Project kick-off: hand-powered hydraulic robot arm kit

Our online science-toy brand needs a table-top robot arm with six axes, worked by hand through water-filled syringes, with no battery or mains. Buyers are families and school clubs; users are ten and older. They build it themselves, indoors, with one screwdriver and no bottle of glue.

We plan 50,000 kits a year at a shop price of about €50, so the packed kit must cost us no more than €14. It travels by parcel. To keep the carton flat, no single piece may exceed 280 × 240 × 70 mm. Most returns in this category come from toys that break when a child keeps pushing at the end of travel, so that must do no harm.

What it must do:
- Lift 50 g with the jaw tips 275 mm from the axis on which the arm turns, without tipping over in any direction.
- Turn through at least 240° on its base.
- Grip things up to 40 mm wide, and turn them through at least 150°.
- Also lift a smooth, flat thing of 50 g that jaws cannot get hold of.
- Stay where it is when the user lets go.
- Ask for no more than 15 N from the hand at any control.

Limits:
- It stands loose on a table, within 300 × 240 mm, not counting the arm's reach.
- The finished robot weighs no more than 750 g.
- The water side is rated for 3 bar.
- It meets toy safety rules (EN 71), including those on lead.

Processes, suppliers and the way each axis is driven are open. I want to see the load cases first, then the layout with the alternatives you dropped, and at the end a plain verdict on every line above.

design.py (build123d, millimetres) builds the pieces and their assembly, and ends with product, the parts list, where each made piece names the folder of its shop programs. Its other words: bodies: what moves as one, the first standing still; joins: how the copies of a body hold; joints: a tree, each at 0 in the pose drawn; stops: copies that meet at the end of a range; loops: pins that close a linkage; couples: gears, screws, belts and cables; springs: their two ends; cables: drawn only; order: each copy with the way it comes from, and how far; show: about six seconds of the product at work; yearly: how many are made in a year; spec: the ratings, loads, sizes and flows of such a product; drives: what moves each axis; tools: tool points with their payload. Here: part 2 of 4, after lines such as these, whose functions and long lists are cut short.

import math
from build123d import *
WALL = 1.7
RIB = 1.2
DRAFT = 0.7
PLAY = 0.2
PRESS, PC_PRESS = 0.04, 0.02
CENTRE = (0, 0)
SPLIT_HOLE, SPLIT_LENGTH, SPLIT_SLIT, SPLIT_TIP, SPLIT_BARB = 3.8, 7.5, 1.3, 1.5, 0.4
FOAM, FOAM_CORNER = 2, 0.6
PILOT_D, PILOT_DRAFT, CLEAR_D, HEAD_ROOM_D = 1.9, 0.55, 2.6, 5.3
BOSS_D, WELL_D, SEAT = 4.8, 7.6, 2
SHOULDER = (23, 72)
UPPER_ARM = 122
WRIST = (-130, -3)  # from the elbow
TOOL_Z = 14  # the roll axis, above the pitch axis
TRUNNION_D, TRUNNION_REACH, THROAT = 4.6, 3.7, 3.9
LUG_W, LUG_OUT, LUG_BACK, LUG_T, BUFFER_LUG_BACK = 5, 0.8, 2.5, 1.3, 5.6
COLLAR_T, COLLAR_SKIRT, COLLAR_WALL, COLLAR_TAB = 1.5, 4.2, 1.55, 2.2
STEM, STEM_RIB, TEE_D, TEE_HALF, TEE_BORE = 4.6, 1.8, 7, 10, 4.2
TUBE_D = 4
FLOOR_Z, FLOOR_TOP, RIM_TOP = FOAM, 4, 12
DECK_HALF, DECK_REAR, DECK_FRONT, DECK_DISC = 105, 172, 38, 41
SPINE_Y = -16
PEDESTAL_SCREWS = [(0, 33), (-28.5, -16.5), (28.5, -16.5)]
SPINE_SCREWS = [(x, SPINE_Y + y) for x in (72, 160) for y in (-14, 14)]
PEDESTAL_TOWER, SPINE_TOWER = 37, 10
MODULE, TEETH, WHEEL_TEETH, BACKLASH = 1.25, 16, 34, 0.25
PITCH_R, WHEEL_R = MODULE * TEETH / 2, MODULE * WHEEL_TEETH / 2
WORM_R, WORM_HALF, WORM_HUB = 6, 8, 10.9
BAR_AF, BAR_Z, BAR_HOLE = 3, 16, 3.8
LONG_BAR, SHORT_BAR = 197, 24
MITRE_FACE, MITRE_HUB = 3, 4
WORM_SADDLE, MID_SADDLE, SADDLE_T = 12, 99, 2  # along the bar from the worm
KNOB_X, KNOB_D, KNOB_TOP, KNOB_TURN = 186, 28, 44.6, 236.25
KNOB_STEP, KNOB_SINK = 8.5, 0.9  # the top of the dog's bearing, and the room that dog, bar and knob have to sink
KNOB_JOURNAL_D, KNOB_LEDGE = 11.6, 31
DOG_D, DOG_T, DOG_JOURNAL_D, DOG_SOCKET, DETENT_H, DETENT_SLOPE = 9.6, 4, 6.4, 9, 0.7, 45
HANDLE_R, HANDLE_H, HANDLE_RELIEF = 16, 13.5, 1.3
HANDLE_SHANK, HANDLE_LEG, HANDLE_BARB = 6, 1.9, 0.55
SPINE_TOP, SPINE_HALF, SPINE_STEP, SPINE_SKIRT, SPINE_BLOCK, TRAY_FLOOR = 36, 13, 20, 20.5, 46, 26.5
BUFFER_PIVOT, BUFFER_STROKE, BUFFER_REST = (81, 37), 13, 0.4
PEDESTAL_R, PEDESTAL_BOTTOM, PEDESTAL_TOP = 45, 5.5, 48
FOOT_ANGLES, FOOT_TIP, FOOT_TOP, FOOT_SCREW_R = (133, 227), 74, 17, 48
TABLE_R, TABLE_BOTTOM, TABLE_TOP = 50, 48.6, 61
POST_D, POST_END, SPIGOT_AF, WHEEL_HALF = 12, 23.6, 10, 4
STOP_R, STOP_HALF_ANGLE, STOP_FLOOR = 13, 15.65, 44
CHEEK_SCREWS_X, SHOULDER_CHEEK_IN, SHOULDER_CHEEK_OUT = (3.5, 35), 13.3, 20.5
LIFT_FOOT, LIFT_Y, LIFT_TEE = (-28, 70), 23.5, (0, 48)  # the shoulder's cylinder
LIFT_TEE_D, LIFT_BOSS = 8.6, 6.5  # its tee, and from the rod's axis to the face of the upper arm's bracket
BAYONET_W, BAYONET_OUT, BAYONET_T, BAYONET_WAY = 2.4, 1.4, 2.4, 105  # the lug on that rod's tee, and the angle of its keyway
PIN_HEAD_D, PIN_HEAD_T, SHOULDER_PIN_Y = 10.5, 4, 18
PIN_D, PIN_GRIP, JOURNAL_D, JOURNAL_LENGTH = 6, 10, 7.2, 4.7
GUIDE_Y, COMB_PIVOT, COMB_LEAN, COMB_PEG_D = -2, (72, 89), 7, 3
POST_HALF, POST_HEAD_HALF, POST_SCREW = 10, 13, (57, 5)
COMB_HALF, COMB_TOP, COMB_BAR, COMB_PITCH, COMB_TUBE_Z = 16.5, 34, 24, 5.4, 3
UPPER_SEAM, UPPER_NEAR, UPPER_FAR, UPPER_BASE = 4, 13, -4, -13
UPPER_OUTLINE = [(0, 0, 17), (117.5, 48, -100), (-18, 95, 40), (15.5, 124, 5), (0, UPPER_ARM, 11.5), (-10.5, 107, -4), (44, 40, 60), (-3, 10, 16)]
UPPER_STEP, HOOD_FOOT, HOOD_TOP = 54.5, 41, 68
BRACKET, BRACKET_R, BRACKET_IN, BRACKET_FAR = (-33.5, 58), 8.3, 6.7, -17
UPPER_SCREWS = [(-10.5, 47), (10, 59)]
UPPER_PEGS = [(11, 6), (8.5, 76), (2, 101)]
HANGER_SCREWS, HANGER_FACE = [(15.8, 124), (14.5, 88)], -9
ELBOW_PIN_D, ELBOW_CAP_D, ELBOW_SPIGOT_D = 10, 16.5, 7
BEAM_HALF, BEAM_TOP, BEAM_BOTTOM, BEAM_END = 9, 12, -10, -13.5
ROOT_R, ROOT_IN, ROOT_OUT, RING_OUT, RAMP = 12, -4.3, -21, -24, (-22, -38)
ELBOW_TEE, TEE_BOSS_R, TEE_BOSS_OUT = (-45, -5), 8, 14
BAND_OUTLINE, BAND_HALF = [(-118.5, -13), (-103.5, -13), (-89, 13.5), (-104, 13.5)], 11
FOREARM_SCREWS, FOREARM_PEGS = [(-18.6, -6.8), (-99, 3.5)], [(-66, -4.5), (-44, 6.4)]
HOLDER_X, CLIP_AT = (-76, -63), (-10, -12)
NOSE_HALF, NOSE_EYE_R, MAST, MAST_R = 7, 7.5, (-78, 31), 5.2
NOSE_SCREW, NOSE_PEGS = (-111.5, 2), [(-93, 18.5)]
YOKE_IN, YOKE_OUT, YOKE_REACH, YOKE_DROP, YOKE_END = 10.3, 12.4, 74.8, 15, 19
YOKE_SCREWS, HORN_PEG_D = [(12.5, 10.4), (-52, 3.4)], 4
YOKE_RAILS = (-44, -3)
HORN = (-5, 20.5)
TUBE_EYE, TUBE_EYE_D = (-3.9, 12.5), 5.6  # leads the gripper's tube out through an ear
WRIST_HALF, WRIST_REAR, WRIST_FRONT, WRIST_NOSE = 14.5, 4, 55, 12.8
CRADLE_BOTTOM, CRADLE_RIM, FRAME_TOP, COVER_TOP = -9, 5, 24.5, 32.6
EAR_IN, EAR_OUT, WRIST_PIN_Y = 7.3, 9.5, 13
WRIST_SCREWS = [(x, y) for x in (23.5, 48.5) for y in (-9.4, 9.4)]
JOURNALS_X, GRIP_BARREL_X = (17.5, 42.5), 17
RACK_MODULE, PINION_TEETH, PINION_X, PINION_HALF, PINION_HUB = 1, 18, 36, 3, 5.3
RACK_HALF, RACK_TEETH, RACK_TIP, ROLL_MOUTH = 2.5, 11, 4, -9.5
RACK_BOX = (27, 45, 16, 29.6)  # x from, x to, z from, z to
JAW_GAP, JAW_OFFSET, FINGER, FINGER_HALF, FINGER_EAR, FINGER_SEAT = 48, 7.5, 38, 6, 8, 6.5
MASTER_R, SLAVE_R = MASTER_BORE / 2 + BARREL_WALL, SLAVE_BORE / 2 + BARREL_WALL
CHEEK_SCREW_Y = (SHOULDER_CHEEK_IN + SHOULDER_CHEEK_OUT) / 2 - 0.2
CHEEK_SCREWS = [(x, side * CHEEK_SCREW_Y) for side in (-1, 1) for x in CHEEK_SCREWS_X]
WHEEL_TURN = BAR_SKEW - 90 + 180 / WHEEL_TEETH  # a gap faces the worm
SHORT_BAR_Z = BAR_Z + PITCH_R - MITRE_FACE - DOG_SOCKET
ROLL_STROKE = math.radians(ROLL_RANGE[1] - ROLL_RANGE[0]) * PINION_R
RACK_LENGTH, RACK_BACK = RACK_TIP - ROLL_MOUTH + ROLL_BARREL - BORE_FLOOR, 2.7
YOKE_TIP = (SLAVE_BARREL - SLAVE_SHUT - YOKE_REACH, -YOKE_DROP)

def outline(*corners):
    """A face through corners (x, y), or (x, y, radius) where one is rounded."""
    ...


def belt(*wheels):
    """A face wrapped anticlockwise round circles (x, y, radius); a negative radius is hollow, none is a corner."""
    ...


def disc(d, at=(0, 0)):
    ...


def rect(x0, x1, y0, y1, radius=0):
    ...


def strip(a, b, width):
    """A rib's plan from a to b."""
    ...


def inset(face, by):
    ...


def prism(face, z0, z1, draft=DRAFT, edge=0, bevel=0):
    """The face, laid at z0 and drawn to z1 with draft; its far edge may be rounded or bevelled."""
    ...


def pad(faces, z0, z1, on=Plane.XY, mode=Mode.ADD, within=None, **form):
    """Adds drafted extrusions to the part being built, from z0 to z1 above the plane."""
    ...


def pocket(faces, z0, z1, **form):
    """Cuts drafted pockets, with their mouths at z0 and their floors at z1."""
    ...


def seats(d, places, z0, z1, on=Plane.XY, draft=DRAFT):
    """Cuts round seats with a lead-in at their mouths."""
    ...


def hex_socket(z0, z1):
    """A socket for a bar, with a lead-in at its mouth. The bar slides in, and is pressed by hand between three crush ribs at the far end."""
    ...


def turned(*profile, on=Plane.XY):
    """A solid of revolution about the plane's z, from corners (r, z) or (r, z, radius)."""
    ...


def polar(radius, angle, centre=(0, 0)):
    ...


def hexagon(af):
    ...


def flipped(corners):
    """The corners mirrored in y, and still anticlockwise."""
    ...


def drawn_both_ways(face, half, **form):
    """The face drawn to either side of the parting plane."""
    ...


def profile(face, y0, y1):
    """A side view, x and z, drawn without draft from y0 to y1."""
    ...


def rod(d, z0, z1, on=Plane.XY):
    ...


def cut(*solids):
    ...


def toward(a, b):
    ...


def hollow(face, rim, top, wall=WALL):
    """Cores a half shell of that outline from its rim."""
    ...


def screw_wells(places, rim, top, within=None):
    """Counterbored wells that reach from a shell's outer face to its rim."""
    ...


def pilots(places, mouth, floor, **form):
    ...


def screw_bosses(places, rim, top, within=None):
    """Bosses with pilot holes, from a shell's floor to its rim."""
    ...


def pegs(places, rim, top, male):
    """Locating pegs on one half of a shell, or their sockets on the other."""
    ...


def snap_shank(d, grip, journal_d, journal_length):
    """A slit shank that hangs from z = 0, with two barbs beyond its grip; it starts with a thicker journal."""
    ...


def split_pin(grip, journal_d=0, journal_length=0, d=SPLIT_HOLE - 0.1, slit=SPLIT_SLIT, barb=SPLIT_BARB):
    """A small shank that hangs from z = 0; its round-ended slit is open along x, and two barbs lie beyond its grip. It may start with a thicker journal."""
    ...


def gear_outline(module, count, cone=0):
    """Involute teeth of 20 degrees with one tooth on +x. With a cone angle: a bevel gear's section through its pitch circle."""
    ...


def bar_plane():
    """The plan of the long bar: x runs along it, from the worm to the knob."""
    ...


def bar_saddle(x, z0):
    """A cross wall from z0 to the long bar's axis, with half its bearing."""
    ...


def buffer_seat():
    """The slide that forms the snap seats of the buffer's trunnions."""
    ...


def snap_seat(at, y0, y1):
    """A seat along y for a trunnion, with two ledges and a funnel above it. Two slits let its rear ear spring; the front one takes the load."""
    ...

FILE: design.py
def make_spine():
    """Covers the long bar, cradles the buffer, and carries the knob and the guide post."""
    y, knob = SPINE_Y, (KNOB_X, SPINE_Y)
    tiers = [(rect(59, 171, y - SPINE_SKIRT, y + SPINE_SKIRT, 3), SPINE_STEP), (rect(30, KNOB_X, y - SPINE_HALF, y + SPINE_HALF), SPINE_TOP),
             (disc(30.6, knob), SPINE_TOP), (rect(30, 63.8, GUIDE_Y - POST_HALF - 1, GUIDE_Y + POST_HALF + 1, 3), SPINE_BLOCK)]
    post_screws = [(POST_SCREW[0], GUIDE_Y + side * POST_SCREW[1]) for side in (1, -1)]
    wells = [(48.5, GUIDE_Y + side * 7) for side in (1, -1)]
    behind_drum = prism(rect(0, 250, -60, 60), 0, 60, draft=0).cut(prism(disc(2 * PEDESTAL_R + 5.8), 60, 0))
    tray = prism(rect(66 - WALL, 161 + WALL, y - 11.8, y + 11.8), SPINE_BLOCK, TRAY_FLOOR - WALL)
    with BuildPart() as part:
        for face, top in tiers:
            pad(face, FLOOR_TOP, top, bevel=0.8)
        cut(prism(disc(2 * PEDESTAL_R + 2.4), 60, 0))
        pad([rect(BUFFER_PIVOT[0] - 6, BUFFER_PIVOT[0] + 6, y + side * 8.5, y + side * 12) for side in (1, -1)], TRAY_FLOOR - 1, BUFFER_PIVOT[1] + 5, bevel=0.8)
        for face, top in tiers:
            pocket(inset(face, WALL), FLOOR_TOP, top - WALL, within=behind_drum.cut(tray))
        pocket([rect(BUFFER_PIVOT[0] + 6.5, 161, y - 9.5, y + 9.5, 1), rect(66, BUFFER_PIVOT[0] + 8, y - 8.7, y + 8.7, 1)], SPINE_BLOCK, TRAY_FLOOR)
        pad([rect(x - 0.8, x + 0.8, y - 10, y + 10) for x in (98, 140)], TRAY_FLOOR, BUFFER_PIVOT[1] - 4)
        cut(rod(2 * MASTER_R + 0.1, 96, 100, on=Plane.YZ.shift_origin((0, y, BUFFER_PIVOT[1]))), buffer_seat())
        pocket(rect(165, 172, y - 8, y + 8, 1), SPINE_TOP, SPINE_TOP - WALL - 0.5, draft=0)
        pocket(rect(30, 50, -2.2, 2.2), FLOOR_TOP, BAR_Z + 3, on=bar_plane(), within=prism(disc(2 * PEDESTAL_R + 7), 0, 60))
        pocket(rect(KNOB_X - PITCH_R - 1.5, KNOB_X, y - SPINE_HALF + 1.1, y), FLOOR_TOP, BAR_Z + 6)  # room for the mitre gear
        screw_bosses(SPINE_SCREWS, SPINE_TOWER, SPINE_STEP)
        add(bar_saddle(MID_SADDLE, TRAY_FLOOR - 1))
        pad(disc(KNOB_JOURNAL_D + 4.8, knob), SPINE_TOP - 1, BAR_Z + PITCH_R)  # its end is the clutch gear's thrust ring
        pocket(disc(KNOB_JOURNAL_D + 2, knob), BAR_Z + PITCH_R, KNOB_LEDGE)
        seats(KNOB_JOURNAL_D + 0.4, [knob], SPINE_TOP, KNOB_LEDGE)
        pocket([disc(CLEAR_D, at) for at in post_screws], SPINE_BLOCK, SPINE_BLOCK - 3, draft=0)
        pad([disc(BOSS_D, at) for at in wells], SPINE_BLOCK - 1, SPINE_BLOCK + 1.2, draft=0)
        pocket([disc(CLEAR_D, at) for at in wells], SPINE_BLOCK + 1.2, SPINE_BLOCK - 0.6, draft=0)
    return part.part


def make_long_bar():
    with BuildPart() as part:
        pad(hexagon(BAR_AF), 0, LONG_BAR, draft=0)
    return part.part


def make_short_bar():
    with BuildPart() as part:
        pad(hexagon(BAR_AF), 0, SHORT_BAR, draft=0)
    return part.part


def mitre_blank():
    """The apex of its pitch cone is the origin."""
    with BuildPart() as part:
        add(Solid.make_loft([gear_outline(MODULE * z / PITCH_R, TEETH, 45).outer_wire().moved(Pos(0, 0, z)) for z in (PITCH_R - MITRE_FACE, PITCH_R)], ruled=True))
        add(rod(2 * PITCH_R + 1.6, 0, 2 * PITCH_R), mode=Mode.INTERSECT)
        pad(disc(7.6), PITCH_R, PITCH_R + MITRE_HUB, bevel=0.4)
    return part.part


def make_mitre_gear():
    with BuildPart() as part:
        add(mitre_blank())
        cut(hex_socket(PITCH_R + MITRE_HUB, PITCH_R - MITRE_FACE))
    return part.part


def detents(reach):
    """A cross of ridges with sloping flanks, on the small end of the clutch gear."""
    z, run = PITCH_R - MITRE_FACE, 0.2 + DETENT_H / math.tan(math.radians(DETENT_SLOPE))
    ridge = profile(outline((-run, z), (run, z), (0.2, z + DETENT_H), (-0.2, z + DETENT_H)), -reach, reach)
    return [ridge, ridge.rotate(Axis.Z, 90)]


def make_clutch_gear():
    """Loose on the short bar. The dog drives it, and clicks over at 100 to 180 N mm, before an end stop can strip the worm wheel."""
    with BuildPart() as part:
        add(mitre_blank())
        cut(*detents(DOG_D / 2))
        seats(BAR_HOLE - 0.1, [CENTRE], PITCH_R - MITRE_FACE, 2 * PITCH_R, draft=0)
    return part.part


def make_clutch_dog():
    """Pressed on the short bar's end; its origin is the clutch gear's. As it clicks over, dog, bar and knob sink as one
    in their round bearings, so that nothing slides on a face that carries torque."""
    face, foot = PITCH_R - MITRE_FACE, FLOOR_TOP + KNOB_SINK - BAR_Z
    with BuildPart() as part:
        pad(disc(DOG_D), face, face - DOG_T)
        pad(disc(DOG_JOURNAL_D + 0.25), face - DOG_T, foot, draft=0.6, bevel=0.4)
        add(detents(DOG_D / 2 - 0.4))
        cut(hex_socket(face, face - DOG_SOCKET), rod(BAR_AF + 1, face, face + 1))
        pocket(disc(DOG_JOURNAL_D - 3), foot, face - DOG_SOCKET - WALL)
    return part.part


def worm_core():
    return hex_socket(WORM_HUB, -WORM_HUB)


def make_worm():
    """One right-hand start, with a crest on +x at z = 0."""
    lead, tip, root = math.pi * MODULE, WORM_R + MODULE, WORM_R - 1.25 * MODULE
    half = lambda r: lead / 4 + BACKLASH / 3 + (r - WORM_R) * math.tan(math.radians(20))
    section = Plane.XZ.location * outline((root, lead / 2 - half(root)), (tip + 0.2, lead / 2 - half(tip + 0.2)), (tip + 0.2, lead / 2 + half(tip + 0.2)), (root, lead / 2 + half(root)))
    groove = Solid.sweep(section, Edge.make_helix(lead, lead, WORM_R), is_frenet=True)
    with BuildPart() as part:
        add(turned((0, -WORM_HUB), (3.2, -WORM_HUB), (3.4, -WORM_HALF - 1), (tip, -WORM_HALF + 1.5), (tip, WORM_HALF - 1.5), (3.4, WORM_HALF + 1), (3.2, WORM_HUB), (0, WORM_HUB), on=Plane.XY.rotated((0, 0, 45))))
        for turn in range(-4, 3):
            cut(groove.moved(Pos(0, 0, turn * lead)))
        cut(worm_core())
    return part.part


def make_worm_wheel():
    """Pressed on the turntable's hexagon, so that it cannot rock under its screw. Its hub runs under the pedestal's bearing, and so holds the turntable down."""
    top, hub, hexagon_plane = POST_END - BAR_Z, SPIGOT_AF + 6.6, Plane.XY.rotated((0, 0, -WHEEL_TURN))
    with BuildPart() as part:
        pad(gear_outline(MODULE, WHEEL_TEETH), -WHEEL_HALF, WHEEL_HALF, draft=0)
        for side in (1, -1):
            pocket(disc(2 * WHEEL_R - 9), side * WHEEL_HALF, side * RIB)
            pad(disc(hub), side * RIB, top if side > 0 else -WHEEL_HALF, bevel=0.4)
        pocket(hexagon(SPIGOT_AF + 0.1 - PRESS), top, SEAT - WHEEL_HALF, on=hexagon_plane, draft=0.6)
        pocket(disc(CLEAR_D), -WHEEL_HALF, 0, draft=0)
    return part.part


def make_knob():
    """A thick ring with a ribbed socket, and a crank arm for the handle; z = 0 is its rim. It is pressed on the short bar, and two hooks hold it in the spine.
    The two shells of its journal face the hand's push on the crank, and a web ties them to the hub."""
    rim = SPINE_TOP + KNOB_SINK
    top, floor, under, ledge, r = KNOB_TOP - rim, 2.6, 1, KNOB_LEDGE - PLAY - rim, KNOB_JOURNAL_D / 2
    face = belt((0, 0, KNOB_D / 2), (HANDLE_R, 0, 5.5))
    hook = [(r - 1.45, under), (r - 0.3, under), (r - 0.2, ledge), (r + 0.6, ledge), (r + 0.6, ledge - 0.3), (r - 0.3, ledge - 1.8), (r - 1.3, ledge - 1.8)]
    with BuildPart() as part:
        pad(face, 0, top, edge=1.5)
        hollow(face, 0, top)
        pad(disc(17.6), top - 1, under)
        pocket(disc(14.6), top, floor)
        pad([strip(polar(5, angle), polar(7.6, angle), RIB + 0.1) for angle in range(0, 360, 30) if angle % 180], floor, top - 2.2)
        pad(disc(KNOB_JOURNAL_D + 0.1), under, ledge + 0.3, bevel=0.3, within=prism(rect(-3, 3, -9, 9), under, ledge))
        pocket(disc(KNOB_JOURNAL_D - 2.4), ledge, under)
        pad(disc(6.4), under, ledge + 0.3)
        pad(rect(-RIB / 2, RIB / 2, 0.6 - r, r - 0.6), under, ledge + 1)
        cut(hex_socket(ledge + 0.3, SHORT_BAR_Z + SHORT_BAR - rim))
        pad([outline(*((side * x, z) for x, z in hook)) for side in (1, -1)], -2, 2, on=Plane.XZ, draft=0, within=prism(rect(-9, 9, -1.45, 1.45), under, ledge - 2))
        pocket([rect(side * (r - 0.3), side * (r + 1.1), -1.6, 1.6) for side in (1, -1)], under, floor, draft=-DRAFT)
        pad(disc(HANDLE_SHANK + 3.4, (HANDLE_R, 0)), top - 1, top - SPLIT_LENGTH + HANDLE_RELIEF + 0.3)
        seats(HANDLE_SHANK + 0.3, [(HANDLE_R, 0)], top, 0, draft=0.55)
    return part.part


def handle_core():
    return prism(rect(-2.1, 2.1, -4.4, 4.4, 2), HANDLE_H + 1, HANDLE_RELIEF + WALL)


def make_crank_handle():
    """A channel across its foot gives the legs of its snap their length. Its shank and the knob's journal take a drop of the kit's silicone oil."""
    with BuildPart() as part:
        add(Plane.YZ.location * drawn_both_ways(rect(-6.5, 6.5, 0, HANDLE_H, 1.6), 4.2, edge=1.5))
        for side in (1, -1):
            pocket(rect(-HANDLE_SHANK / 2 - 1.1, HANDLE_SHANK / 2 + 1.1, -2, HANDLE_RELIEF, 0.5), side * 4.2, 0, on=Plane.YZ)
        add(Pos(0, 0, HANDLE_RELIEF) * split_pin(SPLIT_LENGTH, d=HANDLE_SHANK, slit=HANDLE_SHANK - 2 * HANDLE_LEG, barb=HANDLE_BARB))
        cut(handle_core())
    return part.part


# Pedestal and turntable

def make_pedestal():
    """An upturned drum with the turntable's bearing, a socket over each foot, and the groove that ends the turn."""
    groove = outline((0, 0), *(polar(2 * STOP_R, angle) for angle in (-150, -75, 0, 75, 150)))
    groove_wall = inset(groove, -2)
    with BuildPart() as part:
        pad(disc(2 * PEDESTAL_R + 0.8), PEDESTAL_BOTTOM, 12)
        pad(disc(2 * PEDESTAL_R), PEDESTAL_BOTTOM, 38)
        pad(disc(2 * PEDESTAL_R - 0.8), PEDESTAL_BOTTOM, PEDESTAL_TOP)
        pad([rect(-4, 4, side * 43, side * (PEDESTAL_R + 1.1)) for side in (1, -1)], PEDESTAL_BOTTOM, 38)
        for angle in FOOT_ANGLES:
            pad(rect(42, 52.5, -11, 11, 1), FOOT_TOP, PEDESTAL_TOP - 2, on=Plane.XY.rotated((0, 0, angle)))
        pocket(disc(2 * PEDESTAL_R - 4), PEDESTAL_BOTTOM, PEDESTAL_TOP - WALL)
        for angle in FOOT_ANGLES:
            frame = Plane.XY.rotated((0, 0, angle))
            pocket(rect(38, 60, -10.3, 10.3), PEDESTAL_BOTTOM, FOOT_TOP, on=frame)
            pocket([rect(44.6, 50.6, side * 2.2, side * 9.2, 0.6) for side in (1, -1)], PEDESTAL_TOP, FOOT_TOP + WALL, on=frame)
            pilots([(FOOT_SCREW_R, 0)], FOOT_TOP, FOOT_TOP + 7, on=frame)
        pad(groove_wall, PEDESTAL_TOP - 1, STOP_FLOOR - WALL, within=prism(disc(2 * STOP_R + 3.4), PEDESTAL_TOP - 1, STOP_FLOOR - WALL))
        pad(disc(POST_D + 4.6), PEDESTAL_TOP - 1, POST_END + PLAY)
        pocket(groove, PEDESTAL_TOP, STOP_FLOOR, within=prism(disc(2 * STOP_R), PEDESTAL_TOP, STOP_FLOOR))
        seats(POST_D + 0.75, [CENTRE], PEDESTAL_TOP, POST_END, draft=0.6)
        screw_bosses(PEDESTAL_SCREWS, PEDESTAL_TOWER, PEDESTAL_TOP)
        add([bar_saddle(x, PEDESTAL_TOP - 1) for x in (-WORM_SADDLE, WORM_SADDLE)])
        pocket(rect(28, 45, -2.2, 2.2), PEDESTAL_BOTTOM, BAR_Z + 3, on=bar_plane())
    return part.part


def make_foot():
    """An outrigger along x from the base axis, with an eye at its tip."""
    eye, root = (FOOT_TIP - 8, 0), DECK_DISC + 1
    plan = lambda more: outline((root, -9 - more), (FOOT_TIP - 1 + more, -6.8 - more, 3), (FOOT_TIP - 1 + more, 6.8 + more, 3), (root, 9 + more))
    slope = lambda drop: profile(outline((30, 0), (90, 0), (90, 8 - drop), (55, FOOT_TOP - 3.5 - drop), (52.5, FOOT_TOP - drop), (30, FOOT_TOP - drop)), -20, 20)
    skin = prism(plan(0), FLOOR_Z, FOOT_TOP + 1, draft=2) & slope(0)
    with BuildPart() as part:
        add(skin)
        pad(plan(1), FLOOR_Z, FLOOR_Z + 4, bevel=0.6)
        pocket(inset(plan(0), WALL), FLOOR_Z, FOOT_TOP, draft=2, within=slope(WALL))
        pad(disc(WELL_D + 0.8, (FOOT_SCREW_R, 0)), FOOT_TOP - 1, FOOT_TOP - 5)
        pocket(disc(HEAD_ROOM_D, (FOOT_SCREW_R, 0)), FOOT_TOP - 5, FOOT_TOP - SEAT, draft=0)
        pocket(disc(CLEAR_D, (FOOT_SCREW_R, 0)), FOOT_TOP, FOOT_TOP - SEAT, draft=0)
        pad([rect(FOOT_TIP - 12.7, FOOT_TIP, -9, 9), rect(55.4, 57, -9, 9)], FOOT_TOP, FLOOR_Z, within=skin)
        pocket(disc(6.6, eye), FOOT_TOP, FLOOR_Z + 2.5)
        pocket(disc(3.4, eye), FLOOR_Z + 2.5, FLOOR_Z, draft=0)
        pocket(rect(53.4, 60, -0.8, 0.8), FOOT_TOP, FLOOR_Z, within=slope(-2).cut(slope(0.6)))
    return part.part


def foam(length, width):
    with BuildPart() as part:
        pad(rect(-length / 2, length / 2, -width / 2, width / 2, FOAM_CORNER), 0, FOAM, draft=0)
    return part.part


def make_small_pad():
    return foam(11, 11)


def make_medium_pad():
    return foam(22, 9.5)


def make_jaw_pad():
    return foam(FINGER, 2 * FINGER_HALF - 1)


def lift_seat():
    """The slide that forms the snap seats of the shoulder cylinder."""
    return snap_seat(LIFT_FOOT, LIFT_Y - 11, TABLE_R + 30)


def make_turntable():
    under, x, z = TABLE_TOP - WALL, *LIFT_FOOT
    trough, lug_in = (-25, 26, SHOULDER_CHEEK_OUT + 0.4, LIFT_Y + 5), SLAVE_R + 0.3
    lug = outline((x - 6, TABLE_TOP - 2), (x + 13, TABLE_TOP - 2), (x + 4.5, z + 7, 2), (x - 5.5, z + 7, 2))
    stop = outline((0, 0), polar(STOP_R - 1, -STOP_HALF_ANGLE), polar(STOP_R - 1, STOP_HALF_ANGLE))
    seam = Face(disc(50, (-12, 0)).outer_wire(), [disc(48, (-12, 0)).outer_wire()])
    with BuildPart() as part:
        add(turned((0, TABLE_TOP), (TABLE_R - 7, TABLE_TOP), (TABLE_R - 2.5, TABLE_TOP - 1, 2), (TABLE_R - 1, TABLE_TOP - 3, 1), (TABLE_R - 0.8, TABLE_BOTTOM + 2),
                   (TABLE_R, TABLE_BOTTOM + 1.8), (TABLE_R, TABLE_BOTTOM), (0, TABLE_BOTTOM)))
        pad(rect(42.4, 55, -13, 13, 1), TABLE_TOP - 2.6, TABLE_TOP + 9, within=prism(disc(2 * TABLE_R - 2.4), TABLE_TOP - 2.6, TABLE_TOP + 9, bevel=1))
        cut(turned((0, TABLE_BOTTOM), (TABLE_R - 2.5, TABLE_BOTTOM), (TABLE_R - 2.7, under - 2.2), (TABLE_R - 7, under), (0, under)))
        pocket(rect(44.1, 55, -11.3, 11.3), under - 3, TABLE_TOP + 9 - WALL, within=prism(disc(2 * TABLE_R - 5.6), under - 3, TABLE_TOP + 9))
        add(turned((41.9, under + 0.5), (43.5, under + 0.5), (43.3, PEDESTAL_TOP), (42.1, PEDESTAL_TOP)))
        for side in (1, -1):
            wall = rect(x - 20, x + 20, LIFT_Y + side * (lug_in - 0.1), LIFT_Y + side * (lug_in + 3.2))
            pad(wall, TABLE_TOP - 1.2, z + 10, within=profile(lug, 0, TABLE_R))
        cut(lift_seat())
        pad(rect(trough[0] - WALL, trough[1] + WALL, trough[2] - WALL, trough[3] + WALL, 2), under + 0.5, TABLE_BOTTOM + 1)
        pocket(rect(*trough, 1), TABLE_TOP, TABLE_BOTTOM + 1 + WALL)
        pocket(seam, TABLE_TOP, TABLE_TOP - 0.4, draft=0, within=prism(rect(-TABLE_R, -1, -TABLE_R, 0), TABLE_TOP, under, draft=0))
        pad(rect(7, 31, -27, -SHOULDER_CHEEK_OUT - 0.3, 1), TABLE_TOP - 1, TABLE_TOP + 0.8, draft=0)
        pad(disc(POST_D + 0.8), under + 0.5, POST_END, draft=0.6)
        pad(hexagon(SPIGOT_AF + 0.1), POST_END, BAR_Z - WHEEL_HALF + SEAT, draft=0.6, bevel=0.4)
        pad(stop, under + 0.5, STOP_FLOOR + 0.5, draft=0.6)
        pocket([rect(8.5, 38, -13.1, 13.1, 1), rect(9, 29, -25.4, -22.2)], TABLE_TOP + 1, under - 0.8, draft=0)
        pocket(disc(POST_D - 3), TABLE_TOP, POST_END + WALL, draft=0.6)
        pilots([(0, 0)], BAR_Z - WHEEL_HALF + SEAT, POST_END + 3)
        pocket([disc(CLEAR_D, at) for at in CHEEK_SCREWS], TABLE_TOP, under, draft=0)
    return part.part


def cheek_pilots(side):
    """Pilot holes in a shoulder cheek's foot, with the slide's pins that form them."""
    return [rod(PILOT_D, -TABLE_TOP - 7, 0, on=Plane.XZ.shift_origin((x, 0, side * CHEEK_SCREW_Y))) for x in CHEEK_SCREWS_X]


def shoulder_cheek(side):
    """x and y are the turntable's x and z."""
    x, z = SHOULDER
    rim, face = side * SHOULDER_CHEEK_IN, side * SHOULDER_CHEEK_OUT
    arch = belt((x - 1.3, z + 1.3, 19.3), (-1, z - 1), (-1, TABLE_TOP), (x + 18, TABLE_TOP))
    with BuildPart() as part:
        pad(arch, rim, rim + side * 3, draft=0)
        pad(belt((x - 1.3, z + 1.3, 18.3), (0, z - 1.3), (0, TABLE_TOP), (x + 17, TABLE_TOP)), rim + side * 3, face, edge=1.2)
        pad(outline((-13, TABLE_TOP), (0, TABLE_TOP), (0, z - 1), (-13, TABLE_TOP + 4)), rim, rim + side * 3, draft=0)
        pocket(belt((x - 1.3, z + 1.3, 16.6), (WALL, z - 1.9), (WALL, TABLE_TOP + WALL), (x + 15.3, TABLE_TOP + WALL)), rim, face - side * WALL)
        pad(belt((x, z, 10.4), (x - 10.4, TABLE_TOP + 0.3), (x + 10.4, TABLE_TOP + 0.3)), face - side * RIB, side * (SHOULDER_PIN_Y - PLAY - WALL), draft=0)
        pad(disc(JOURNAL_D + 3.6, SHOULDER), face - side * 3, rim)
        pad([rect(at - 2.3, at + 2.3, TABLE_TOP + 1, TABLE_TOP + 8.4) for at in CHEEK_SCREWS_X], face - side * RIB, rim)
        pocket(disc(19, SHOULDER), face, side * (SHOULDER_PIN_Y - PLAY), draft=35)
        pocket([rect(at - 0.6, at + 1.9, TABLE_TOP + 2.4, TABLE_TOP + 7.6, 0.5) for at in CHEEK_SCREWS_X], face, face - side * 0.9, draft=0)
        seats(JOURNAL_D + 0.4, [SHOULDER], side * (SHOULDER_PIN_Y - PLAY), rim)
        cut(*cheek_pilots(side))
    return part.part


def make_shoulder_cheek_left():
    return shoulder_cheek(1)


def make_shoulder_cheek_right():
    return shoulder_cheek(-1)


def pin_core():
    return prism(disc(3.2), PIN_HEAD_T + 1, -0.6)


def make_pivot_pin():
    """A snap pin for shoulder and wrist; z = 0 is under its head."""
    with BuildPart() as part:
        add(turned((0, -0.07), (PIN_HEAD_D / 2, 0), (PIN_HEAD_D / 2, PIN_HEAD_T - 0.2, 1.2), (0, PIN_HEAD_T)))
        add(snap_shank(PIN_D, PIN_GRIP, JOURNAL_D, JOURNAL_LENGTH))
        cut(pin_core())
    return part.part


# Tube guide

def post_pilots():
    return [rod(PILOT_D, -SPINE_BLOCK - 7, 0, on=Plane.XZ.shift_origin((POST_SCREW[0], 0, side * POST_SCREW[1]))) for side in (1, -1)]


def make_guide_post():
    """An H-section tower with two cross tubes and a head for the comb. x and y are the deck's x and z."""
    tower = belt((57.3, 81, 4.7), (52.6, 56), (51, 53), (51, SPINE_BLOCK), (63.4, SPINE_BLOCK), (63.4, 53), (62, 56))
    head = outline((61, 76), (66, 71, 2), (75.5, 74, 2), (75.5, 93, 2), (69, 97.5, 2), (62.5, 91, 2))
    with BuildPart() as part:
        add([drawn_both_ways(tower, POST_HALF), drawn_both_ways(head, POST_HEAD_HALF, bevel=0.5)])
        for side in (1, -1):
            pocket([disc(6.2, (57.3, 81)), disc(6, (57.3, 60)), rect(54.4, 60.2, 65, 76, 1)], side * POST_HALF, side * WALL / 2)
            pocket([rect(52.7, 54.9, SPINE_BLOCK + WALL, 53, 0.6), rect(59.2, 61.7, SPINE_BLOCK + WALL, 53, 0.6)], side * POST_HALF, side * WALL / 2)
            pocket(outline((63.3, 76.6), (66.6, 73.2), (73.7, 75.3), (73.7, 85), (68.6, 86.4), (68.6, 94.6), (64.3, 90.3)), side * POST_HEAD_HALF, side * WALL / 2)
            pocket(disc(COMB_PEG_D + 0.3, COMB_PIVOT), side * POST_HEAD_HALF, side * WALL / 2)
        cut(*post_pilots())
    return part.part


def comb_core(side):
    """Cores a leg behind its peg."""
    return prism(disc(2.2), side * (COMB_HALF + 1), side * (POST_HEAD_HALF + 1)).moved(Plane.YZ.location)


def make_comb():
    """A hinged hoop; five tubes weave through its bar. y runs up its legs, z to the rear."""
    inner, tubes = POST_HEAD_HALF + PLAY, [COMB_PITCH * k for k in range(-2, 3)]
    leg = outline((-8, 1), (-8, 6), (COMB_TOP, 7.5, 1.5), (COMB_TOP, -2, 1.5), (7, -1.5), (1, -4.5, 3))
    with BuildPart() as part:
        for side in (1, -1):
            plan = rect(side * inner, side * COMB_HALF, -20, 50)
            add(drawn_both_ways(plan, 10) & (Plane.YZ.location * prism(leg, -20, 20, draft=0)), mode=Mode.ADD)
            add(turned((0, side * (inner - 1)), (1.2, side * (inner - 1)), (COMB_PEG_D / 2, side * (inner - 0.7)), (COMB_PEG_D / 2, side * (inner + 1)), (0, side * (inner + 1)), on=Plane.YZ))
        bar = rect(-inner - 1, inner + 1, COMB_BAR, COMB_TOP - 0.5)
        pad(bar, 0, 7.1)
        pad(bar, 0, -1.6, draft=0)
        cut(comb_core(1), comb_core(-1))
        half, step = TUBE_D / 2 + 0.15, COMB_TOP - 4
        pocket([rect(x - half, x + half, COMB_BAR - 1, step) for x in tubes], 7.1, COMB_TUBE_Z - half)
        pocket([rect(x - half, x + half, step - 0.2, COMB_TOP) for x in tubes], -1.6, COMB_TUBE_Z + half)
    return part.part


def make_bundle_clip():
    """An oblong ring round five tubes that lie side by side along x."""
    half = 2.5 * (TUBE_D + PLAY)
    with BuildPart() as part:
        add(drawn_both_ways(belt((2 - half, 0, 3.8), (half - 2, 0, 3.8)), 2, draft=0, bevel=0.4))
        pocket(belt((2 - half, 0, TUBE_D / 2 + 0.1), (half - 2, 0, TUBE_D / 2 + 0.1)), 2, -2, draft=0)
    return part.part


# Upper arm; y runs from the shoulder to the elbow

def bracket_plan():
    return belt((*BRACKET, BRACKET_R), (-16.5, 45), (-12, 47), (-10, 68))


def before_arm(rim, top):
    """The room in front of the arm, in which its brackets are cored."""
    return prism(rect(-50, 0, 40, 75), rim, top).cut(prism(inset(belt(*UPPER_OUTLINE), -0.2), top, rim))


def upper_ribs(top, within):
    """Cross and diagonal ribs, which stop short of the seam."""
    runs = [((-19, 27), (19, 27)), ((-17, 52), (19, 52)), ((-15, 66), (20, 66)), ((-12, 92), (23, 92)), ((-8, 110), (23, 110)), ((-14, 52), (17, 66)), ((-9, 92), (20, 110))]
    pad([strip(a, b, RIB + 0.1) for a, b in runs[1:]], top + toward(top, UPPER_SEAM) * RIB, UPPER_SEAM + toward(UPPER_SEAM, top), within=within)


def shoulder_boss(top):
    way = toward(0, top)
    pad(disc(PIN_D + 3.6), top - way * RIB, way * (SHOULDER_PIN_Y - PIN_GRIP + PLAY))
    seats(PIN_D + 0.3, [CENTRE], top, 0)


def bracket_seat(top):
    way = toward(0, top)
    pad(disc(TRUNNION_D + 3.4, BRACKET), top - way * RIB, way * BRACKET_IN)
    seats(TRUNNION_D + 0.3, [BRACKET], way * BRACKET_IN, top - way * WALL)
    pocket(disc(10, BRACKET), top, top - way * 0.5, draft=0)


def make_upper_arm_left():
    face, elbow = belt(*UPPER_OUTLINE), (0, UPPER_ARM)
    window = outline((-11.5, 12), (10.5, 12), (8, 31, 1), (-9.5, 31, 1))
    skin = prism(face, UPPER_SEAM, UPPER_NEAR, bevel=1.5)
    with BuildPart() as part:
        add(skin)
        pad(bracket_plan(), BRACKET_IN, UPPER_NEAR + 1, edge=1.2)
        pad(disc(21.4, elbow), UPPER_NEAR - 2, UPPER_NEAR + 4, edge=1.2)
        hollow(face, UPPER_SEAM, UPPER_NEAR)
        pocket(inset(bracket_plan(), WALL), BRACKET_IN, UPPER_NEAR + 1 - WALL, within=before_arm(BRACKET_IN, UPPER_NEAR + 1))
        pad(inset(window, -WALL), UPPER_NEAR - RIB, UPPER_NEAR - 5.5 - WALL)
        pocket(window, UPPER_NEAR, UPPER_NEAR - 5.5)
        pocket([belt((4.5, 69, 1.5), (7.6, 89, 1.5)), strip((8.8, 54), (12, 98), 1.2)], UPPER_NEAR, UPPER_NEAR - 0.6, draft=0)
        upper_ribs(UPPER_NEAR, skin)
        shoulder_boss(UPPER_NEAR)
        bracket_seat(UPPER_NEAR + 1)
        screw_bosses(UPPER_SCREWS, UPPER_SEAM, UPPER_NEAR)
        pegs(UPPER_PEGS, UPPER_SEAM, UPPER_NEAR, True)
        pad(disc(17.6, elbow), UPPER_NEAR - 1, UPPER_NEAR - 3.2, draft=0)
        pocket(disc(14.6, elbow), UPPER_NEAR + 4, UPPER_NEAR - 1.5)
        screw_wells([elbow], UPPER_SEAM, UPPER_NEAR - 1.5)
    return part.part

def make_upper_arm_right():
    """Deep at the shoulder and slim above its bracket, so that the forearm's root lies beside its head."""
    face, elbow = belt(*UPPER_OUTLINE), (0, UPPER_ARM)
    below = lambda y: prism(rect(-40, 40, -40, y), UPPER_SEAM, BRACKET_FAR)
    hood = outline((-40, UPPER_STEP), (-3, UPPER_STEP), (-3, HOOD_FOOT), (40, HOOD_FOOT), (40, HOOD_TOP - 4), (4, HOOD_TOP), (-40, HOOD_TOP))
    facet = lambda wall: profile(outline((-50, 10), (-50, BRACKET_FAR + wall), (6, BRACKET_FAR + wall), (22, UPPER_BASE + 1 + wall), (22, 10)), 0, 100)
    block = lambda wall: prism(inset(hood, wall) if wall else hood, UPPER_SEAM, BRACKET_FAR + wall, bevel=1.2 * (not wall)) & facet(wall)
    nose = belt((*BRACKET, BRACKET_R), (-21, 47.5), (-14, UPPER_STEP + 0.3), (-6, UPPER_STEP + 0.3), (-6, 67.7))
    keyway = polar(TEE_D / 2 + BAYONET_OUT + 0.4, BAYONET_WAY, LIFT_TEE)
    lift_boss = belt((*LIFT_TEE, TEE_D / 2 + WALL), (*polar(TEE_D / 2, BAYONET_WAY, LIFT_TEE), 3.8))
    skin = prism(face, UPPER_SEAM, UPPER_FAR, bevel=1.2).fuse(prism(face, UPPER_SEAM, UPPER_BASE, bevel=1.2) & below(UPPER_STEP + 4.5))
    with BuildPart() as part:
        add(skin)
        pad(face, UPPER_SEAM, BRACKET_FAR, within=block(0))
        pad(nose, -BRACKET_IN, BRACKET_FAR, bevel=1.2)
        pad(lift_boss, UPPER_BASE + 1, LIFT_BOSS - LIFT_Y)
        hollow(face, UPPER_SEAM, UPPER_FAR)
        pocket(inset(face, WALL), UPPER_SEAM, UPPER_BASE + WALL, within=below(UPPER_STEP + 4.5 - WALL))
        pocket(inset(face, WALL), UPPER_SEAM, BRACKET_FAR, within=block(WALL))
        pocket(inset(nose, WALL), -BRACKET_IN, BRACKET_FAR + WALL, within=before_arm(-BRACKET_IN, BRACKET_FAR))
        pad([strip(a, b, RIB + 0.3) for a, b in (((-19, 27), (19, 27)), ((0, 4), (0, 54)), ((-17, 12), (0, 27)), ((17, 14), (0, 27)))], UPPER_BASE + RIB, UPPER_SEAM - 4, within=skin)
        pad([strip(a, b, RIB + 0.1) for a, b in (((-12, 92), (23, 92)), ((-8, 110), (23, 110)), ((9, 92), (20, 110)), ((-13, 68), (2, 92)))], UPPER_FAR + RIB, UPPER_SEAM - 1, within=skin)
        pad(rect(-20, 20, 13.3, 32.8), UPPER_BASE + RIB, UPPER_BASE + 5 + WALL, within=skin)
        pocket([rect(-14, -5, 15, 31, 1), rect(-3, 5, 15, 31, 1), rect(7, 14.4, 15, 31, 1)], UPPER_BASE, UPPER_BASE + 5)
        shoulder_boss(UPPER_BASE)
        bracket_seat(BRACKET_FAR)
        pad(inset(lift_boss, 0.1), BRACKET_FAR + RIB, 0)
        seats(TEE_D + 0.55, [LIFT_TEE], LIFT_BOSS - LIFT_Y, 0, draft=0.55)
        pocket(strip(LIFT_TEE, keyway, BAYONET_W + 0.7), LIFT_BOSS - LIFT_Y, 0, draft=0.55)  # the lug passes it only with the cylinder off the turntable
        screw_wells(UPPER_SCREWS[:1], UPPER_SEAM, UPPER_BASE)
        screw_wells(UPPER_SCREWS[1:], UPPER_SEAM, BRACKET_FAR, within=block(0))
        pegs(UPPER_PEGS[:1], UPPER_SEAM, UPPER_BASE, False)
        pegs(UPPER_PEGS[1:], UPPER_SEAM, UPPER_FAR, False)
        pad([disc(BOSS_D, at) for at in HANGER_SCREWS], UPPER_FAR + RIB, UPPER_SEAM - 1)
        pilots(HANGER_SCREWS, UPPER_FAR, UPPER_SEAM)
        pad(disc(ELBOW_SPIGOT_D + 3.6, elbow), UPPER_FAR + RIB, UPPER_SEAM)
        seats(ELBOW_SPIGOT_D + 0.25, [elbow], UPPER_FAR, UPPER_SEAM)
    return part.part


def make_elbow_pin():
    """A ribbed cap, the journal for the forearm's root, and a spigot in the upper arm's head. z is the upper arm's."""
    face = RING_OUT - 3
    with BuildPart() as part:
        pad(disc(ELBOW_CAP_D), RING_OUT + 2, face, edge=1)
        pad(disc(ELBOW_PIN_D + 0.4), RING_OUT + 2, UPPER_FAR, bevel=0.4)
        pad(disc(ELBOW_SPIGOT_D + 0.1), UPPER_FAR, UPPER_SEAM, bevel=0.4)
        pocket(disc(ELBOW_CAP_D - 5), face, RING_OUT, draft=0)
        pocket(disc(ELBOW_PIN_D - 3.2), RING_OUT, UPPER_FAR - WALL)
        pad(rect(-6.2, 6.2, -0.7, 0.7), RING_OUT + 1, face + 0.6, draft=0)
        pad(rect(-3.6, 3.6, -0.9, 0.9), UPPER_FAR - 1, RING_OUT + 0.5, draft=0.6)
        pilots([(0, 0)], UPPER_SEAM, UPPER_FAR + 0.3)
    return part.part


def make_tube_hanger():
    """A dark triangle behind the elbow that keeps the tubes off the joint, with a channel for the shoulder's tube."""
    frame = belt((*HANGER_SCREWS[0], 3.4), (21, 112), (19, 100), (9, 92), (9, 82), (12.4, 80), (12.4, 70), (19.5, 70), (22, 92), (44, 111, 2.5), (44.5, 119, 3), (32, 124, 3))
    with BuildPart() as part:
        pad(frame, UPPER_FAR, HANGER_FACE, bevel=0.6)
        pocket(outline((24, 121, 1), (24, 104, 1), (31, 113, 2), (31, 121, 1)), HANGER_FACE, UPPER_FAR)
        pocket(disc(3.6, (36.5, 114.5)), HANGER_FACE, UPPER_FAR)
        pocket([outline((22.5, 96), (41, 111.5), (39.5, 112.8), (22.5, 99.5)), rect(14.2, 17.8, 72, 83, 0.6), outline((34, 119), (43, 116), (44, 119.5), (34, 123.5))], HANGER_FACE, UPPER_FAR - WALL)
        pad([rect(x, x + 1.5, 93.5, 99) for x in (13.6, 19.2)], HANGER_FACE + 2, HANGER_FACE - 5)
        pocket([disc(HEAD_ROOM_D - 0.4, at) for at in HANGER_SCREWS], HANGER_FACE, UPPER_FAR - SEAT, draft=0)
        pocket([disc(CLEAR_D, at) for at in HANGER_SCREWS], UPPER_FAR, HANGER_FACE, draft=0)
    return part.part


# Forearm

def beam_plan():
    return outline((-114, BEAM_BOTTOM), (-62, BEAM_BOTTOM, 40), (-46, -ROOT_R, 40), (BEAM_END, -ROOT_R, 5), (BEAM_END, BEAM_TOP, 8), (-102, BEAM_TOP))


def forearm_fittings(side, skin):
    """What both halves have inside their skin: the boss for the elbow rod's tee, ribs, and the openings."""
    pad([strip(a, b, RIB + 0.1) for a, b in (((-82.7, -11), (-82.7, 12)), ((-58, -11), (-58, 12)), ((-82.7, -9), (-58, 10)))], side * (BEAM_HALF - RIB), side * 0.8, within=skin)
    pocket(disc(2 * TEE_BOSS_R - 2 * WALL, ELBOW_TEE), 0, side * (TEE_HALF + PLAY))
    pad(disc(TEE_D + 6, ELBOW_TEE), side * (TEE_HALF + 1), side * (BEAM_HALF - 0.3), draft=0)
    pad(disc(TEE_D + 3.2, ELBOW_TEE), side * (TEE_HALF + 1), side * (BEAM_HALF - WALL))
    seats(TEE_D + 0.35, [ELBOW_TEE], side * (BEAM_HALF - WALL), side * (TEE_HALF + PLAY), draft=0)
    pocket(disc(2.4, (ELBOW_TEE[0], ELBOW_TEE[1] + 4.6)), side * TEE_BOSS_OUT, side * (TEE_BOSS_OUT - 2), draft=0)
    pocket(rect(ELBOW_TEE[0] - 10.5, ELBOW_TEE[0] + 12, -20, ELBOW_TEE[1] - 3.6), 0, side * (BEAM_HALF - WALL))
    pocket(rect(ELBOW_TEE[0] - 10.5, ELBOW_TEE[0] + 12, -20, ELBOW_TEE[1] - 4.8), 0, side * (BEAM_HALF + 0.2))
    pocket(outline((-125, -8.4), (-100, -8.4), (-90.6, 8), (-90.6, 20), (-125, 20)), 0, side * (NOSE_HALF + PLAY))


def forearm_skin(side):
    return prism(beam_plan(), 0, side * BEAM_HALF, edge=1.6).fuse(prism(outline(*BAND_OUTLINE), 0, side * BAND_HALF, bevel=0.8), prism(disc(2 * TEE_BOSS_R, ELBOW_TEE), 0, side * TEE_BOSS_OUT, edge=1))


def make_forearm_left():
    skin = forearm_skin(1)
    with BuildPart() as part:
        add(skin)
        hollow(beam_plan(), 0, BEAM_HALF)
        forearm_fittings(1, skin)
        screw_wells(FOREARM_SCREWS[:1], 0, BEAM_HALF, within=skin)
        screw_wells(FOREARM_SCREWS[1:], 0, BAND_HALF)
        pegs(FOREARM_PEGS, 0, BEAM_HALF, True)
    return part.part


def forearm_root(wall):
    """The root steps aside to pass the upper arm's head; with a wall, the room inside it."""
    face = belt((0, 0, ROOT_R - wall), (RAMP[1] - 4, ROOT_R - wall), (RAMP[1] - 4, wall - ROOT_R))
    steps = outline((20, 0), (20, ROOT_OUT + wall), (RAMP[0] + wall / 3, ROOT_OUT + wall, 8), (RAMP[1] + wall / 3, wall - BEAM_HALF + 0.5), (RAMP[1] + wall / 3, 0))
    return (prism(face, 0, ROOT_OUT + wall, edge=1.6 * (not wall)) & profile(steps, -20, 20)).solid()


def clip_socket():
    on, r = Plane.ZX.shift_origin((CLIP_AT[0], 0, CLIP_AT[1])), SPLIT_HOLE / 2
    return turned((0, ROOT_R - SPLIT_LENGTH), (r, ROOT_R - SPLIT_LENGTH), (r, ROOT_R - 0.5), (r + 0.5, ROOT_R), (r + 0.5, ROOT_R + 30), (0, ROOT_R + 30), on=on)


def make_forearm_right():
    skin = forearm_skin(-1).fuse(forearm_root(0))
    with BuildPart() as part:
        add(skin)
        pad(disc(2 * ROOT_R - 0.6), ROOT_OUT + 2, RING_OUT, edge=0.8)
        hollow(beam_plan(), 0, -BEAM_HALF)
        cut(forearm_root(WALL))
        pad([strip((0, 0), polar(ROOT_R + 2, angle), RIB + 0.3) for angle in (0, 270)] + [strip((-5, 0), (-24, 0), RIB + 0.3)], ROOT_OUT + RIB, ROOT_IN - 1, within=skin)
        pad(rect(CLIP_AT[0] - 4, -3, ROOT_R - SPLIT_LENGTH, ROOT_R - SPLIT_LENGTH + WALL), ROOT_OUT + RIB, CLIP_AT[1] + 4)  # the clip snaps behind this rib
        pad(disc(ELBOW_PIN_D + 4.2), ROOT_OUT + RIB, ROOT_IN)
        pocket(rect(BEAM_END - 0.4, 20, -20, 20), 0, ROOT_IN)
        pocket(disc(ELBOW_CAP_D + 0.8), RING_OUT, RING_OUT + 2 + PLAY, draft=0)
        seats(ELBOW_PIN_D + 0.7, [CENTRE], RING_OUT + 2 + PLAY, 0)
        forearm_fittings(-1, skin)
        screw_bosses(FOREARM_SCREWS[:1], 0, ROOT_OUT)
        screw_bosses(FOREARM_SCREWS[1:], 0, -BEAM_HALF)
        pegs(FOREARM_PEGS, 0, -BEAM_HALF, False)
        cut(clip_socket())
        pad(rect(*HOLDER_X, BEAM_TOP - 1, BEAM_TOP + TUBE_D + 2.2), 0, -TUBE_D - 2.4)  # a hook over two tubes
        pad(rect(*HOLDER_X, BEAM_TOP + TUBE_D + 0.6, BEAM_TOP + TUBE_D + 2.2), 0, TUBE_D)
        pocket(rect(HOLDER_X[0] - 1, HOLDER_X[1] + 1, BEAM_TOP, BEAM_TOP + TUBE_D + 0.6), 0, -TUBE_D - 0.7)
    return part.part


def make_forearm_clip():
    """Leads the roll cylinder's tube over the forearm's root; z runs along it, and y up from the root."""
    width = 2 * TUBE_D + 0.4
    with BuildPart() as part:
        add(drawn_both_ways(outline((-7.5, 0), (7.5, 0), (7.5, 4.5), (5, 7.2, 1), (-7.5, 7.2, 1.5)), 6))
        for side in (1, -1):
            pocket(rect(-6, width - 6, 1.4, 1.4 + TUBE_D + 0.3, 1.8), side * 6, 0)
        add(Plane.ZX.location * split_pin(SPLIT_LENGTH))
    return part.part


def nose_half(side):
    """Fixed in the forearm's tip: the wrist's eye in front, and a mast for the pitch rod's tee."""
    face = belt((*WRIST, NOSE_EYE_R), (-118, -8.1), (-84, -8.1), (-84, 9.4), (-91.2, 9.4), (-91.2, 15), (*MAST, MAST_R), (-111, 12.5), (-122.5, 3))
    skin = prism(face, 0, side * NOSE_HALF, bevel=0.6)
    with BuildPart() as part:
        add(skin)
        hollow(face, 0, side * NOSE_HALF)
        pad(disc(PIN_D + 3.6, WRIST), side * (NOSE_HALF - RIB), side * (WRIST_PIN_Y - PIN_GRIP + PLAY), draft=0)
        pad([disc(TEE_D + 3.4, MAST), disc(WELL_D + 3.4, FOREARM_SCREWS[1])], side * (NOSE_HALF - RIB), 0, within=skin)
        seats(PIN_D + 0.3, [WRIST], side * NOSE_HALF, 0)
        seats((WELL_D if side > 0 else BOSS_D) + 0.5, FOREARM_SCREWS[1:], side * NOSE_HALF, 0)
        seats(TEE_D + 0.4, [MAST], 0, side * NOSE_HALF)
        pocket(outline((MAST[0], MAST[1] - 3.4), (MAST[0] + 10, MAST[1] - 4.4), (MAST[0] + 10, MAST[1] + 5.4), (MAST[0], MAST[1] + 3.4)), 0, side * (STEM / 2 + 0.3), draft=0)
        pegs(NOSE_PEGS, 0, side * NOSE_HALF, side > 0)
        if side > 0:
            screw_bosses([NOSE_SCREW], 0, NOSE_HALF)
            pilots([NOSE_SCREW], 0, NOSE_HALF - RIB)
        else:
            screw_wells([NOSE_SCREW], 0, -NOSE_HALF)
    return part.part


def make_nose_left():
    return nose_half(1)


def make_nose_right():
    return nose_half(-1)


def yoke_half(side):
    """Clamps the pitch barrel by its collar and reaches over the mast to the wrist's horn. The origin is the barrel's mouth.
    The horn lies off the cylinder's axis, so two rails slide on the end of the rod's tee and keep that side load off rod and seal."""
    tip, r = YOKE_TIP, SLAVE_R
    face = belt((*tip, 4.5), (-62, -17, -14), (-40, 12, 20.3), (-11, -13.3, -5), (-2, -7.6, 4), (YOKE_END - 5, -6.6, 5), (YOKE_END - 4, 10.4, 4), (7, 10.4, 4), (-8, 16.6, -8), (-57, -11, 19.6))
    skin = prism(face, 0, side * YOKE_OUT, edge=1)
    with BuildPart() as part:
        add(skin)
        pocket(inset(face, WALL), 0, side * YOKE_IN)
        pad([rect(-COLLAR_T - 1.8, -COLLAR_T, -15, 15), rect(COLLAR_SKIRT, COLLAR_SKIRT + 1.8, -15, 15)], side * (YOKE_IN + 1), 0, within=skin, draft=0.6)
        cut(rod(2 * r + 0.2, 0, 30, on=Plane.YZ), rod(STEM + 2, -10, 0, on=Plane.YZ))
        pocket(rect(-5, -1, -4.5, 4.5), 0, side * (NOSE_HALF + 0.3))
        pocket(rect(COLLAR_SKIRT - 1, COLLAR_SKIRT + 3, -r - COLLAR_WALL - PLAY, r + COLLAR_WALL + PLAY), 0, side * 3.6)  # keys the collar by its tabs
        pocket([outline((-100, -30), (-4, -30), (-4, -4), (-48, -4), (-56, 0), (-70, 0), (-76, -4), (-100, -4)), rect(-34, -8, 4, 15)], 0, side * YOKE_IN)
        pad([rect(*YOKE_RAILS, way * (TEE_D + PLAY) / 2, way * (TEE_D / 2 + WALL)) for way in (1, -1)], side * (YOKE_IN + 1), side * (NOSE_HALF + PLAY), bevel=0.3)
        pad(disc(HORN_PEG_D + 3, tip), side * (YOKE_IN + 1), side * (EAR_OUT + PLAY), draft=0)
        pad(disc(HORN_PEG_D, tip), side * (YOKE_IN + 1), side * (EAR_IN - 0.5), draft=0, bevel=0.3)
        (screw_wells if side > 0 else screw_bosses)(YOKE_SCREWS, 0, side * YOKE_OUT, within=skin)
        pegs([(11, -8.7)], 0, side * YOKE_OUT, side > 0)
    return part.part


def make_yoke_left():
    return yoke_half(1)


def make_yoke_right():
    return yoke_half(-1)


# Wrist

def wrist_plan(rear, corner=3.2):
    corners = [(WRIST_FRONT, WRIST_NOSE, corner), (47, WRIST_HALF, 10), (rear, WRIST_HALF, corner)]
    return outline(*corners, *flipped(corners))


def roll_axis():
    return Plane.YZ.shift_origin((0, 0, TOOL_Z))


def journal_wall(x, z0, half):
    """A cross wall from z0 to the roll axis."""
    return prism(rect(x - 1.1, x + 1.1, -half, half), z0, TOOL_Z, draft=0.6)


def cradle_pins(side):
    """The slide for one side's pivot and horn holes, and for the tube's eye."""
    on = Plane.XZ if side < 0 else Plane.XZ.rotated((180, 0, 0))
    shank = rod(JOURNAL_D + 0.3, EAR_IN - 0.5, 60, on=on).fuse(rod(PIN_HEAD_D + 1, WRIST_PIN_Y - PLAY, 60, on=on))
    return [shank.solid(), *(rod(d, EAR_IN - 0.5, 60, on=on).moved(Pos(x, 0, z)) for d, (x, z) in ((HORN_PEG_D + 0.3, HORN), (TUBE_EYE_D, TUBE_EYE)))]


def make_wrist_cradle():
    """The dark trough under the wrist. Its ears take the pitch pins and rise to the horn."""
    r, plan = -CRADLE_BOTTOM, wrist_plan(CRADLE_BOTTOM - 8, 3.8)
    side_view = lambda wall: outline((wall - r - 0.4, 20), (wall - r, wall - r, r - wall), (44, wall - r), (WRIST_FRONT + 2, wall * 1.3 + 0.5), (WRIST_FRONT + 2, 20))
    skin = (prism(plan, CRADLE_RIM, CRADLE_BOTTOM, bevel=2.6) & profile(side_view(0), -20, 20)).solid()
    horn = belt((*HORN, 3.9), (-9.1, CRADLE_RIM), (3.4, CRADLE_RIM), (-1.6, 24.5, 4.4))
    with BuildPart() as part:
        add(skin)
        add(prism(inset(plan, WALL), CRADLE_RIM, CRADLE_BOTTOM + WALL, bevel=1.6) & profile(side_view(WALL), -20, 20), mode=Mode.SUBTRACT)
        for side in (1, -1):
            pad(rect(-15, 11, side * (EAR_IN - 0.2), side * (EAR_OUT + 0.4)), CRADLE_BOTTOM, CRADLE_RIM, within=skin, draft=0.6)
            pad(rect(-15, 11, side * (EAR_IN - 0.05), side * (EAR_OUT + 0.1)), CRADLE_RIM, 31, within=profile(horn, -20, 20), draft=0.6)
            pad(rect(-8, 8, side * (WRIST_PIN_Y - WALL - PLAY), side * WRIST_HALF), CRADLE_BOTTOM, CRADLE_RIM, within=skin)
        pad(rect(10, 11.7, -EAR_OUT, EAR_OUT), CRADLE_BOTTOM + 1, CRADLE_RIM, within=skin)
        pocket(rect(-15, 10.2, -EAR_IN - 0.1, EAR_IN + 0.1), CRADLE_BOTTOM - 1, CRADLE_RIM, draft=0.6)
        add([(journal_wall(x, CRADLE_BOTTOM, 9.5) & skin.fuse(prism(plan, CRADLE_RIM, TOOL_Z))).solid() for x in JOURNALS_X])
        cut(rod(2 * SLAVE_R + 0.3, 0, 60, on=roll_axis()))
        pad([disc(WELL_D + 0.2, at) for at in WRIST_SCREWS[2:]], CRADLE_RIM - 1, CRADLE_BOTTOM + 2.4, bevel=0.4)
        pocket(rect(31, 39, -1.6, 1.6, 1), CRADLE_BOTTOM, CRADLE_BOTTOM + 0.6, draft=0)
        screw_wells(WRIST_SCREWS, CRADLE_RIM, CRADLE_BOTTOM, within=skin)
        cut(*cradle_pins(1), *cradle_pins(-1))
    return part.part


def roll_barrel_bed():
    """The room that the roll barrel's mouth and lugs take between frame and cover, and the rack's way."""
    r, on = SLAVE_R, Plane.XZ.shift_origin((PINION_X, 0, FRAME_TOP))
    lugs = on.location * prism(rect(-r - LUG_OUT - PLAY, r + LUG_OUT + PLAY, -LUG_W / 2 - 0.1, LUG_W / 2 + 0.1), -ROLL_MOUTH + LUG_BACK - LUG_T - 0.1, -ROLL_MOUTH + LUG_BACK + 0.1, draft=0)
    return [rod(2 * r + 0.1, -ROLL_MOUTH, 30, on=on), lugs, on.location * prism(rect(-RACK_HALF - PLAY, RACK_HALF + PLAY, -3, RACK_BACK + 0.15), -20, 20, draft=0)]


def make_wrist_frame():
    """Clear walls round the grip barrel, with a box for the rack's tip."""
    plan, (x0, x1, z0, z1), end = wrist_plan(WRIST_REAR), RACK_BOX, RACK_TIP + ROLL_STROKE + 0.3
    skin = prism(plan, CRADLE_RIM, FRAME_TOP)
    with BuildPart() as part:
        add(skin)
        pocket(inset(plan, WALL - 0.2), CRADLE_RIM, FRAME_TOP)
        pad([rect(x - 1.1, x + 1.1, -20, 20) for x in JOURNALS_X], FRAME_TOP, TOOL_Z, within=skin)
        pad(rect(x0, x1, -WRIST_HALF + 1, ROLL_MOUTH - 0.8), FRAME_TOP, FRAME_TOP - 8)
        pad(rect(x0, x1, WRIST_HALF - 1, end + WALL, 2), z0, FRAME_TOP)
        pad(rect(x0 + 0.11, x1 - 0.11, WRIST_HALF + 0.2, end + WALL - 0.11, 1.9), FRAME_TOP, z1, edge=1.2)
        pocket(rect(x0 + WALL, x1 - WALL, WRIST_HALF, end + 0.12), z0, z1 - WALL)
        cut(*roll_barrel_bed())
        cut(rod(2 * SLAVE_R + 0.3, 10, 60, on=roll_axis()), rod(TUBE_D + 3, 0, 10, on=roll_axis()))
        pocket([rect(50, 60, -6.6, 6.6), rect(0, 10, -3.65, 3.65)], CRADLE_RIM, TOOL_Z, draft=0.9)
        pocket(rect(0, 10, -EAR_IN, EAR_IN), CRADLE_RIM, NOSE_EYE_R)
    return part.part


def make_wrist_cover():
    plan = wrist_plan(WRIST_REAR)
    crown = lambda drop: profile(belt((PINION_X - 5, COVER_TOP - 85, 85 - drop), (PINION_X - 5, -200)), -20, 20)
    skin = (prism(inset(plan, 0.25), FRAME_TOP, COVER_TOP + 1, draft=4) & crown(0)).solid()
    skin = skin.fillet(1.4, skin.faces().sort_by(Axis.Z)[-1].edges())
    with BuildPart() as part:
        add(skin)
        pocket(inset(plan, WALL + 0.2), FRAME_TOP, COVER_TOP, draft=4, within=crown(1.5))
        pad([rect(PINION_X - 9, PINION_X + 9, -WRIST_HALF, ROLL_MOUTH + 1.3)] + [rect(PINION_X - 5, PINION_X + 5, y - 0.9, y + 0.9) for y in (-3, 3)], COVER_TOP, FRAME_TOP, within=skin)
        cut(*roll_barrel_bed())
        pad([disc(BOSS_D + 0.2, at) for at in WRIST_SCREWS], COVER_TOP, CRADLE_RIM + 0.1, within=crown(1))
        pilots(WRIST_SCREWS, CRADLE_RIM, FRAME_TOP - 2)
    return part.part
